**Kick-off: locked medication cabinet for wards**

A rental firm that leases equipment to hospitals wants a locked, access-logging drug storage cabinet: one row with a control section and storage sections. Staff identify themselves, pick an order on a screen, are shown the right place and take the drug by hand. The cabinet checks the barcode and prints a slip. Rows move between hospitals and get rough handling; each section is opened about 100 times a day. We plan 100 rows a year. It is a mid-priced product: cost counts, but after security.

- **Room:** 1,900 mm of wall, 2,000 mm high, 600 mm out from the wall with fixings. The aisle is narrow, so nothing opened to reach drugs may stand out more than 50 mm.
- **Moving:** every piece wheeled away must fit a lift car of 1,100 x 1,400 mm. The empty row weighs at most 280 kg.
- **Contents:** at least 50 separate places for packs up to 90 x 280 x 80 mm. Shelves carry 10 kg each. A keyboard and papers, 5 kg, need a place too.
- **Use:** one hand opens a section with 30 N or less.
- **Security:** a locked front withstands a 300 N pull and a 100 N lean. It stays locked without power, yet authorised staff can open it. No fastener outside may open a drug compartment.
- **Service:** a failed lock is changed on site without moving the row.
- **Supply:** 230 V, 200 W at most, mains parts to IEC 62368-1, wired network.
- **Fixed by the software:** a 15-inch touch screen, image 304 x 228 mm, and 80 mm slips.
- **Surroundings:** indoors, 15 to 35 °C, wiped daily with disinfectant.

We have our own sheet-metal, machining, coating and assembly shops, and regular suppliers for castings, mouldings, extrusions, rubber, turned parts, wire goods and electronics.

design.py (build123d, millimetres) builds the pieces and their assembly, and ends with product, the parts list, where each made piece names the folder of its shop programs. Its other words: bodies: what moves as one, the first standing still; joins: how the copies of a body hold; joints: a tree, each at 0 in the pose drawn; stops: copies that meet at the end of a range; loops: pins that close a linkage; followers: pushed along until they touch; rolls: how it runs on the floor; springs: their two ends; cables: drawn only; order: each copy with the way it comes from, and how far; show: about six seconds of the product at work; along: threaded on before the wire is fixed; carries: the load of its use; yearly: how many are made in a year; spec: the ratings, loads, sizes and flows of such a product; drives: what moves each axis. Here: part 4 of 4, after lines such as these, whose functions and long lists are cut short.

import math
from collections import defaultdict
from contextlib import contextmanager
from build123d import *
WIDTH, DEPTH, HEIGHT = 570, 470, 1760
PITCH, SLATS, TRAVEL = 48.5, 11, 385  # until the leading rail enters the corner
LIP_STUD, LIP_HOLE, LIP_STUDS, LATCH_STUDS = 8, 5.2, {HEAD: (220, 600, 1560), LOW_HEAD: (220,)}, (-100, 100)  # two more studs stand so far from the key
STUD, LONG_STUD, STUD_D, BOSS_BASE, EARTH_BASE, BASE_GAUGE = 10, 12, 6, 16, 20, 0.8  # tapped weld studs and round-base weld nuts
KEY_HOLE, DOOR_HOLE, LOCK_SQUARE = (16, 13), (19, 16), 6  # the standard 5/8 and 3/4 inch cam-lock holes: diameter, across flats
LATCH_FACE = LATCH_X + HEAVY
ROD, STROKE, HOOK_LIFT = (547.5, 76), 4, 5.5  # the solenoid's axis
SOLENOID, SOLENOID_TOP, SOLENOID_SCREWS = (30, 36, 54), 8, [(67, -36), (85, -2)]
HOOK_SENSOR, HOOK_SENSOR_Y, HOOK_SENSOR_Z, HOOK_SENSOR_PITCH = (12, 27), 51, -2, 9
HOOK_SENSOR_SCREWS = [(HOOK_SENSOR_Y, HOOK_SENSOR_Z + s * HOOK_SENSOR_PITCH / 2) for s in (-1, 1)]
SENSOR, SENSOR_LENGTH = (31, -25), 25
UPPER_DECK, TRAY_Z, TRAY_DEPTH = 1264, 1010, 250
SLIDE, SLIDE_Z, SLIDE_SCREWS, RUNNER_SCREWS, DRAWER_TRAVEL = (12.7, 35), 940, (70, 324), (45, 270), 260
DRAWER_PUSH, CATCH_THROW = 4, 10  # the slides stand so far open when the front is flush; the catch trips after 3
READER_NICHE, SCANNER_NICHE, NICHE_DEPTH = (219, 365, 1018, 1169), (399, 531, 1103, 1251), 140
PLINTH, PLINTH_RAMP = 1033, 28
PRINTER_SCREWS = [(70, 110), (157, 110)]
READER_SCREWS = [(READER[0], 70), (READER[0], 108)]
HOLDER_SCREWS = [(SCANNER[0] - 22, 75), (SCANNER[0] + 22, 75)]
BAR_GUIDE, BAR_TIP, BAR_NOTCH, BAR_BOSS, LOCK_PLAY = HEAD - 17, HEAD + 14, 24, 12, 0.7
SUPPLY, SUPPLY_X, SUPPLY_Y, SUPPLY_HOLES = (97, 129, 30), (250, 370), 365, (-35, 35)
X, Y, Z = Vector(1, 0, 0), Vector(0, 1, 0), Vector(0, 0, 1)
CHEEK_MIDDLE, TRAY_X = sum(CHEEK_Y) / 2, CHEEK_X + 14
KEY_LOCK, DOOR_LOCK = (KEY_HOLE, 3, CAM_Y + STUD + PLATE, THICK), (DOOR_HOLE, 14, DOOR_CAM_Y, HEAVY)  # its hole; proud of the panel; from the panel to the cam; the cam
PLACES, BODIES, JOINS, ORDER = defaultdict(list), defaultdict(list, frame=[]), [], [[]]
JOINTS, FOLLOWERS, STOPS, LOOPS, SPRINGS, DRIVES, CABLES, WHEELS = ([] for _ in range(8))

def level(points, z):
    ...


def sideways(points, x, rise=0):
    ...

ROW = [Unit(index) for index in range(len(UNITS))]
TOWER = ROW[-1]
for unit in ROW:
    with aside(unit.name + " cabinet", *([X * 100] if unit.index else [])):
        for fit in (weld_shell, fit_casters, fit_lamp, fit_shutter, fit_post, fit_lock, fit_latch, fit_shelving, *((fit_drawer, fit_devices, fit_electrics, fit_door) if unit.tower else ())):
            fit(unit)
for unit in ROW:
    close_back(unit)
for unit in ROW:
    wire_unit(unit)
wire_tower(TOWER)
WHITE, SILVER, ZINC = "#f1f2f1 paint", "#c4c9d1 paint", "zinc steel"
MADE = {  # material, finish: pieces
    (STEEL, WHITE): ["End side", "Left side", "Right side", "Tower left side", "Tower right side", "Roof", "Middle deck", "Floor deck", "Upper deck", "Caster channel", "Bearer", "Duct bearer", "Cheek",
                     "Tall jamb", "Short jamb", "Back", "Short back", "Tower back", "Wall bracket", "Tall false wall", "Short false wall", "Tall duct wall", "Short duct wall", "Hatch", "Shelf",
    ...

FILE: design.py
STANDARD = {"Sheet screw": "TAPPING 4.2x9.5", "Handle screw": "TAPPING 3.5x13", "Hatch screw": "TAPPING 3.5x6.5", "Rail screw": "TAPPING 2.9x19", "Bezel screw": "TAPPING 2.2x6.5",
            **{"Screw " + size: "ISO7045 " + size for size in ("M3x5", "M3x6", "M3x10", "M3x25", "M4x6", "M4x35")},
            **{"Button screw " + size: "ISO7380 " + size for size in ("M4x6", "M4x8", "M4x10", "M4x25")},
            **{"Washer " + size: "ISO7089 " + size for size in ("M3", "M4", "M6")},
            "Nut M3": "ISO4032 M3", "Earth nut": "ISO4032 M4", "Sensor nut": "ISO4035 M8x1", "Locking nut M4": "ISO10511 M4", "Bolt M6x12": "ISO4017 M6x12",
            "Standoff": "STANDOFF M3x10", "Clinch nut M4": "CLINCH M4", "Clinch nut M6": "CLINCH M6", "Buffer": "FOOT 10x3", "Magnet": "MAGNET 6x3"}
COARSE = {3: 0.5, 4: 0.7}


def bought(name, material, finish, grams, *threads):
    return {"bought": name, "material": material, "finish": finish, "grams": grams, **({"threads": list(threads)} if threads else {})}


def thread(male, d, start, way, pitch=None):
    return {"male": male, "d": d, "pitch": pitch or COARSE[d], "from": list(start), "to": list(Vector(start) + way)}


def tapped(d, points, way):
    return [thread(False, d, p, way) for p in points]


def lock_parts(piece, name, sizes, finish):
    (d, _), _, length, cam_gauge = sizes
    return {piece + " barrel": bought(name, "zinc", finish, 45, thread(True, d, (0, 0, 0), Z * (4.1 - length), 1)),
            piece + " plug": bought(name, "zinc", finish, 25, thread(False, 4, (0, 0, -length - cam_gauge + 0.1), Z * (6.9 + cam_gauge)))}


CASTER, SLIDES = "low swivel plate caster 65 mm, 80 mm high, 100 kg", "ball-bearing drawer slide 350 mm, 25 kg"
BRAKED_CASTER = CASTER + ", with pedal brake"
LATCH_SOLENOID, TOUCH_MONITOR = "push solenoid 24 V 18 W at 25% duty, 22 N over 4 mm, with 115 C thermal fuse", "open-frame touch monitor 15 inch 12 V 15 W"
BARCODE, FINGER, CATCH = "laser barcode scanner USB 5 V 1 W with holder", "finger reader USB 5 V 1 W", "push-to-open magnetic catch, sprung plunger"
BOUGHT = {
    "Caster plate": bought(CASTER, "steel", ZINC, 155),
    "Caster fork": bought(CASTER, "steel", ZINC, 170),
    "Caster hub": bought(CASTER, "PA6", "#b39a6b plastic", 45),
    "Caster tyre": bought(CASTER, "TPU", "#5a5859 plastic", 40),
    "Braked caster plate": bought(BRAKED_CASTER, "steel", ZINC, 155),
    "Braked caster fork": bought(BRAKED_CASTER, "steel", ZINC, 230),
    "Braked caster hub": bought(BRAKED_CASTER, "PA6", "#b39a6b plastic", 45),
    "Braked caster tyre": bought(BRAKED_CASTER, "TPU", "#5a5859 plastic", 40),
    **lock_parts("Key", "cam lock 16 x 38, quarter turn", KEY_LOCK, "chrome"),
    "Key nut": bought("lock nut M16x1", "steel", ZINC, 3, thread(False, KEY_HOLE[0], (0, 0, 0), Z * 3, 1)),
    **lock_parts("Door lock", "cam lock 19 x 10 with raised head, quarter turn", DOOR_LOCK, "nickel"),
    "Lock nut": bought("lock nut M19x1", "steel", ZINC, 4, thread(False, DOOR_HOLE[0], (0, 0, 0), Z * 3, 1)),
    "Solenoid": bought(LATCH_SOLENOID, "steel", ZINC, 270, *tapped(3, sideways(SOLENOID_SCREWS, LATCH_FACE), X * 5)),
    "Plunger": bought(LATCH_SOLENOID, "steel", "steel", 30),
    "Hook sensor": bought("square inductive sensor 12 mm 24 V NPN, range 2.5 mm, with two M3 inserts", "PBT", "black plastic", 8, *tapped(3, sideways(HOOK_SENSOR_SCREWS, LATCH_FACE), X * HOOK_SENSOR[0])),
    "Door sensor": bought("magnetic sensor M8x1 24 V NPN, range 10 mm", "brass", "nickel", 8, thread(True, 8, (0, 0, 0), Z * SENSOR_LENGTH, 1)),
    "Slide track": bought(SLIDES, "steel", ZINC, 190),
    "Slide runner": bought(SLIDES, "steel", ZINC, 160, *tapped(4, [(SLIDE[0], y - CHEEK_MIDDLE, 0) for y in RUNNER_SCREWS], -X * 8.7)),
    "Push catch": bought(CATCH, "ABS", "grey plastic", 14),
    "Catch plunger": bought(CATCH, "ABS", "grey plastic", 6),
    "Keyboard": bought("compact keyboard USB 5 V 0.5 W", "ABS", "dark grey plastic", 420),
    "Printer": bought("thermal receipt printer 80 mm 24 V 40 W", "ABS", "#dfe0de plastic", 1900, *tapped(4, level(PRINTER_SCREWS, TRAY_Z), Z * 8)),
    "Finger reader": bought(FINGER, "ABS", "#c9cbcb plastic", 90, *tapped(4, level(READER_SCREWS, PLINTH), Z * 8)),
    "Reader window": bought(FINGER, "PC", "black plastic", 12),
    "Scanner": bought(BARCODE, "ABS", "#e3e3e6 plastic", 140),
    "Scanner window": bought(BARCODE, "PC", "#26282b plastic", 6),
    "Scanner holder": bought(BARCODE, "ABS", "#26282b plastic", 120, *tapped(4, level(HOLDER_SCREWS, SCANNER_NICHE[2]), Z * 6.5)),
    "Scanner rest": bought(BARCODE, "steel", "chrome", 2.5),
    "Monitor": bought(TOUCH_MONITOR, "steel", "black paint", 2700),
    "Touch glass": bought(TOUCH_MONITOR, "glass", "#2f3f96 plastic", 350),
    "Speaker": bought("loudspeaker 40 mm 8 ohm 2 W", "steel", "black paint", 35),
    "Power button": bought("push button 16 mm 24 V 1 A", "PC", "black plastic", 12, thread(True, 16, (0, 0, 0), -Z * 12, 1)),
    "Button nut": bought("lock nut M16x1", "steel", ZINC, 3, thread(False, 16, (0, 0, 0), Z * 3, 1)),
    "Computer": bought("fanless box computer 12 V 40 W with RS-485", "aluminium", "dark grey paint", 1900),
    "Battery unit": bought("uninterruptible power supply 100-240 V 350 VA with sealed lead battery and breaker", "steel", "black paint", 6500),
    "Main switch": bought("enclosed rotary isolator switch, 4 poles, 250 V 16 A, with cord grips", "PC", "grey plastic", 220),
    "Fuse block": bought("covered fuse block 32 V, two feeds and five ways with returns, blade fuses 1 to 5 A", "PA6", "black plastic", 130),
    "Supply 12 V": bought("enclosed power supply 100-240 V to 12 V 100 W, with terminal cover", "aluminium", "aluminium", 340, *tapped(3, [(0, y, 0) for y in SUPPLY_HOLES], Z * 6)),
    "Supply 24 V": bought("enclosed power supply 100-240 V to 24 V 100 W, with terminal cover", "aluminium", "aluminium", 340, *tapped(3, [(0, y, 0) for y in SUPPLY_HOLES], Z * 6)),
    "Fan": bought("fan 80 x 25 12 V 1.5 W", "PBT", "black plastic", 80),
    "Mains inlet": bought("IEC C14 inlet 250 V 4 A with fuse, filter and terminal boot", "PA6", "black plastic", 70),
    "Network socket": bought("RJ45 panel coupler", "PBT", "black plastic", 12),
    "Stop spacer": bought("spacer 8 x 4.3 x 20", "steel", ZINC, 5.6),
    "Stop sleeve": bought("rubber sleeve 12 x 7.7 x 18.5", "rubber", "black rubber", 1.5),
    "Glide": bought("push-in glide with barbed stem for a 5 mm hole", "PA6", "white plastic", 0.35),
    **{which + " liner": bought(f"PE glide channel for a 12 mm tambour track, cut to length for the {which.lower()}", "HDPE", "white plastic", 48) for which in ("Bottom", "Top")},
    "Rail spacer": bought("spacer 6 x 3.2 x 13", "PA6", "white plastic", 0.3),
    "Toothed washer": bought("DIN 6798 A toothed lock washer M4", "steel", ZINC, 0.2),
    "Grommet": bought("grommet 28 for 1.2 mm sheet", "rubber", "black rubber", 1.2),
    "Double grommet": bought("grommet 28 for 2.4 mm sheet", "rubber", "black rubber", 1.4),
    "Blanking plug": bought("blind grommet 28 for sheet to 1.5 mm", "rubber", "grey rubber", 2),
    "Upper grommet": bought("grommet 28 for 2 mm sheet", "rubber", "black rubber", 1.3),
    "Weld stud": bought("ISO 13918 IT tapped weld stud M3 6 x 10", "mild steel S235", "steel", 1.8, thread(False, 3, (0, 0, STUD), -Z * 7)),
    "Long weld stud": bought("ISO 13918 IT tapped weld stud M3 6 x 12", "mild steel S235", "steel", 2.3, thread(False, 3, (0, 0, LONG_STUD), -Z * 7)),
    "Weld boss": bought("round-base weld nut M3 16 x 10", "mild steel S235", "steel", 2.6, thread(False, 3, (0, 0, STUD), -Z * 7)),
    "Bar boss": bought("round-base weld nut M4 16 x 12", "mild steel S235", "steel", 4.8, thread(False, 4, (0, 0, BAR_BOSS), -Z * 9)),
    "Earth stud": bought("round-base weld stud M4 x 10, earth", "mild steel S235", "steel", 1.9, thread(True, 4, (0, 0, STUD), Z * (BASE_GAUGE - STUD))),
    "Lip stud": bought("ISO 13918 PT weld stud M3 x 8", "mild steel S235", "steel", 0.5, thread(True, 3, (0, 0, LIP_STUD), Z * (BASE_GAUGE - LIP_STUD))),
    "Warning plate": bought("self-adhesive pinch warning plate 12 x 33", "PVC", "#77702a plastic", 0.2),
}
LATCHES, SHUTTERS = [u.name + " latch" for u in ROW], [u.slide for u in ROW]

product = {
    "name": "Medication cabinet with control tower and two storage units",
    "yearly": 100,
    "pieces": {**{piece: {"folder": piece.lower().replace(" ", "_"), "material": material, "finish": finish} for (material, finish), pieces in MADE.items() for piece in pieces},
               **{piece: {"bought": name} for piece, name in STANDARD.items()}, **BOUGHT},
    "bodies": dict(BODIES),
    "joins": JOINS,
    "joints": JOINTS,
    "followers": FOLLOWERS,
    "stops": STOPS,
    "loops": LOOPS,
    "springs": SPRINGS,
    "drives": DRIVES,
    "rolls": {"along": list(Y), "wheels": WHEELS},
    "cables": CABLES,
    "order": ORDER[0],
    "show": [{"move": {"drawer": -DRAWER_PUSH}, "seconds": 0.2},
             {"move": {"drawer": DRAWER_TRAVEL, **dict.fromkeys(LATCHES, STROKE)}, "seconds": 0.7},
             {"move": dict.fromkeys(SHUTTERS, TRAVEL), "seconds": 2.4, "steady": True},
             {"light": True, "seconds": 0.5},
             {"move": dict.fromkeys(SHUTTERS, 0), "seconds": 2.4, "steady": True},
             {"move": {"drawer": 0, **dict.fromkeys(LATCHES, 0)}, "seconds": 0.8}],
    "carries": [{"on": u.shelves, "newtons": 100 * len(u.shelves)} for u in ROW] + [{"on": [TOWER.drawer], "newtons": 50}],
    "spec": {"size": [3 * WIDTH, None, None], "grams": 240000,
             "volts": 230, "watts": 200, "loads": [{"on": u.handle, "newtons": 300, "way": list(-X)} for u in ROW[1:]]},  # a pull on a locked shutter of each size
}
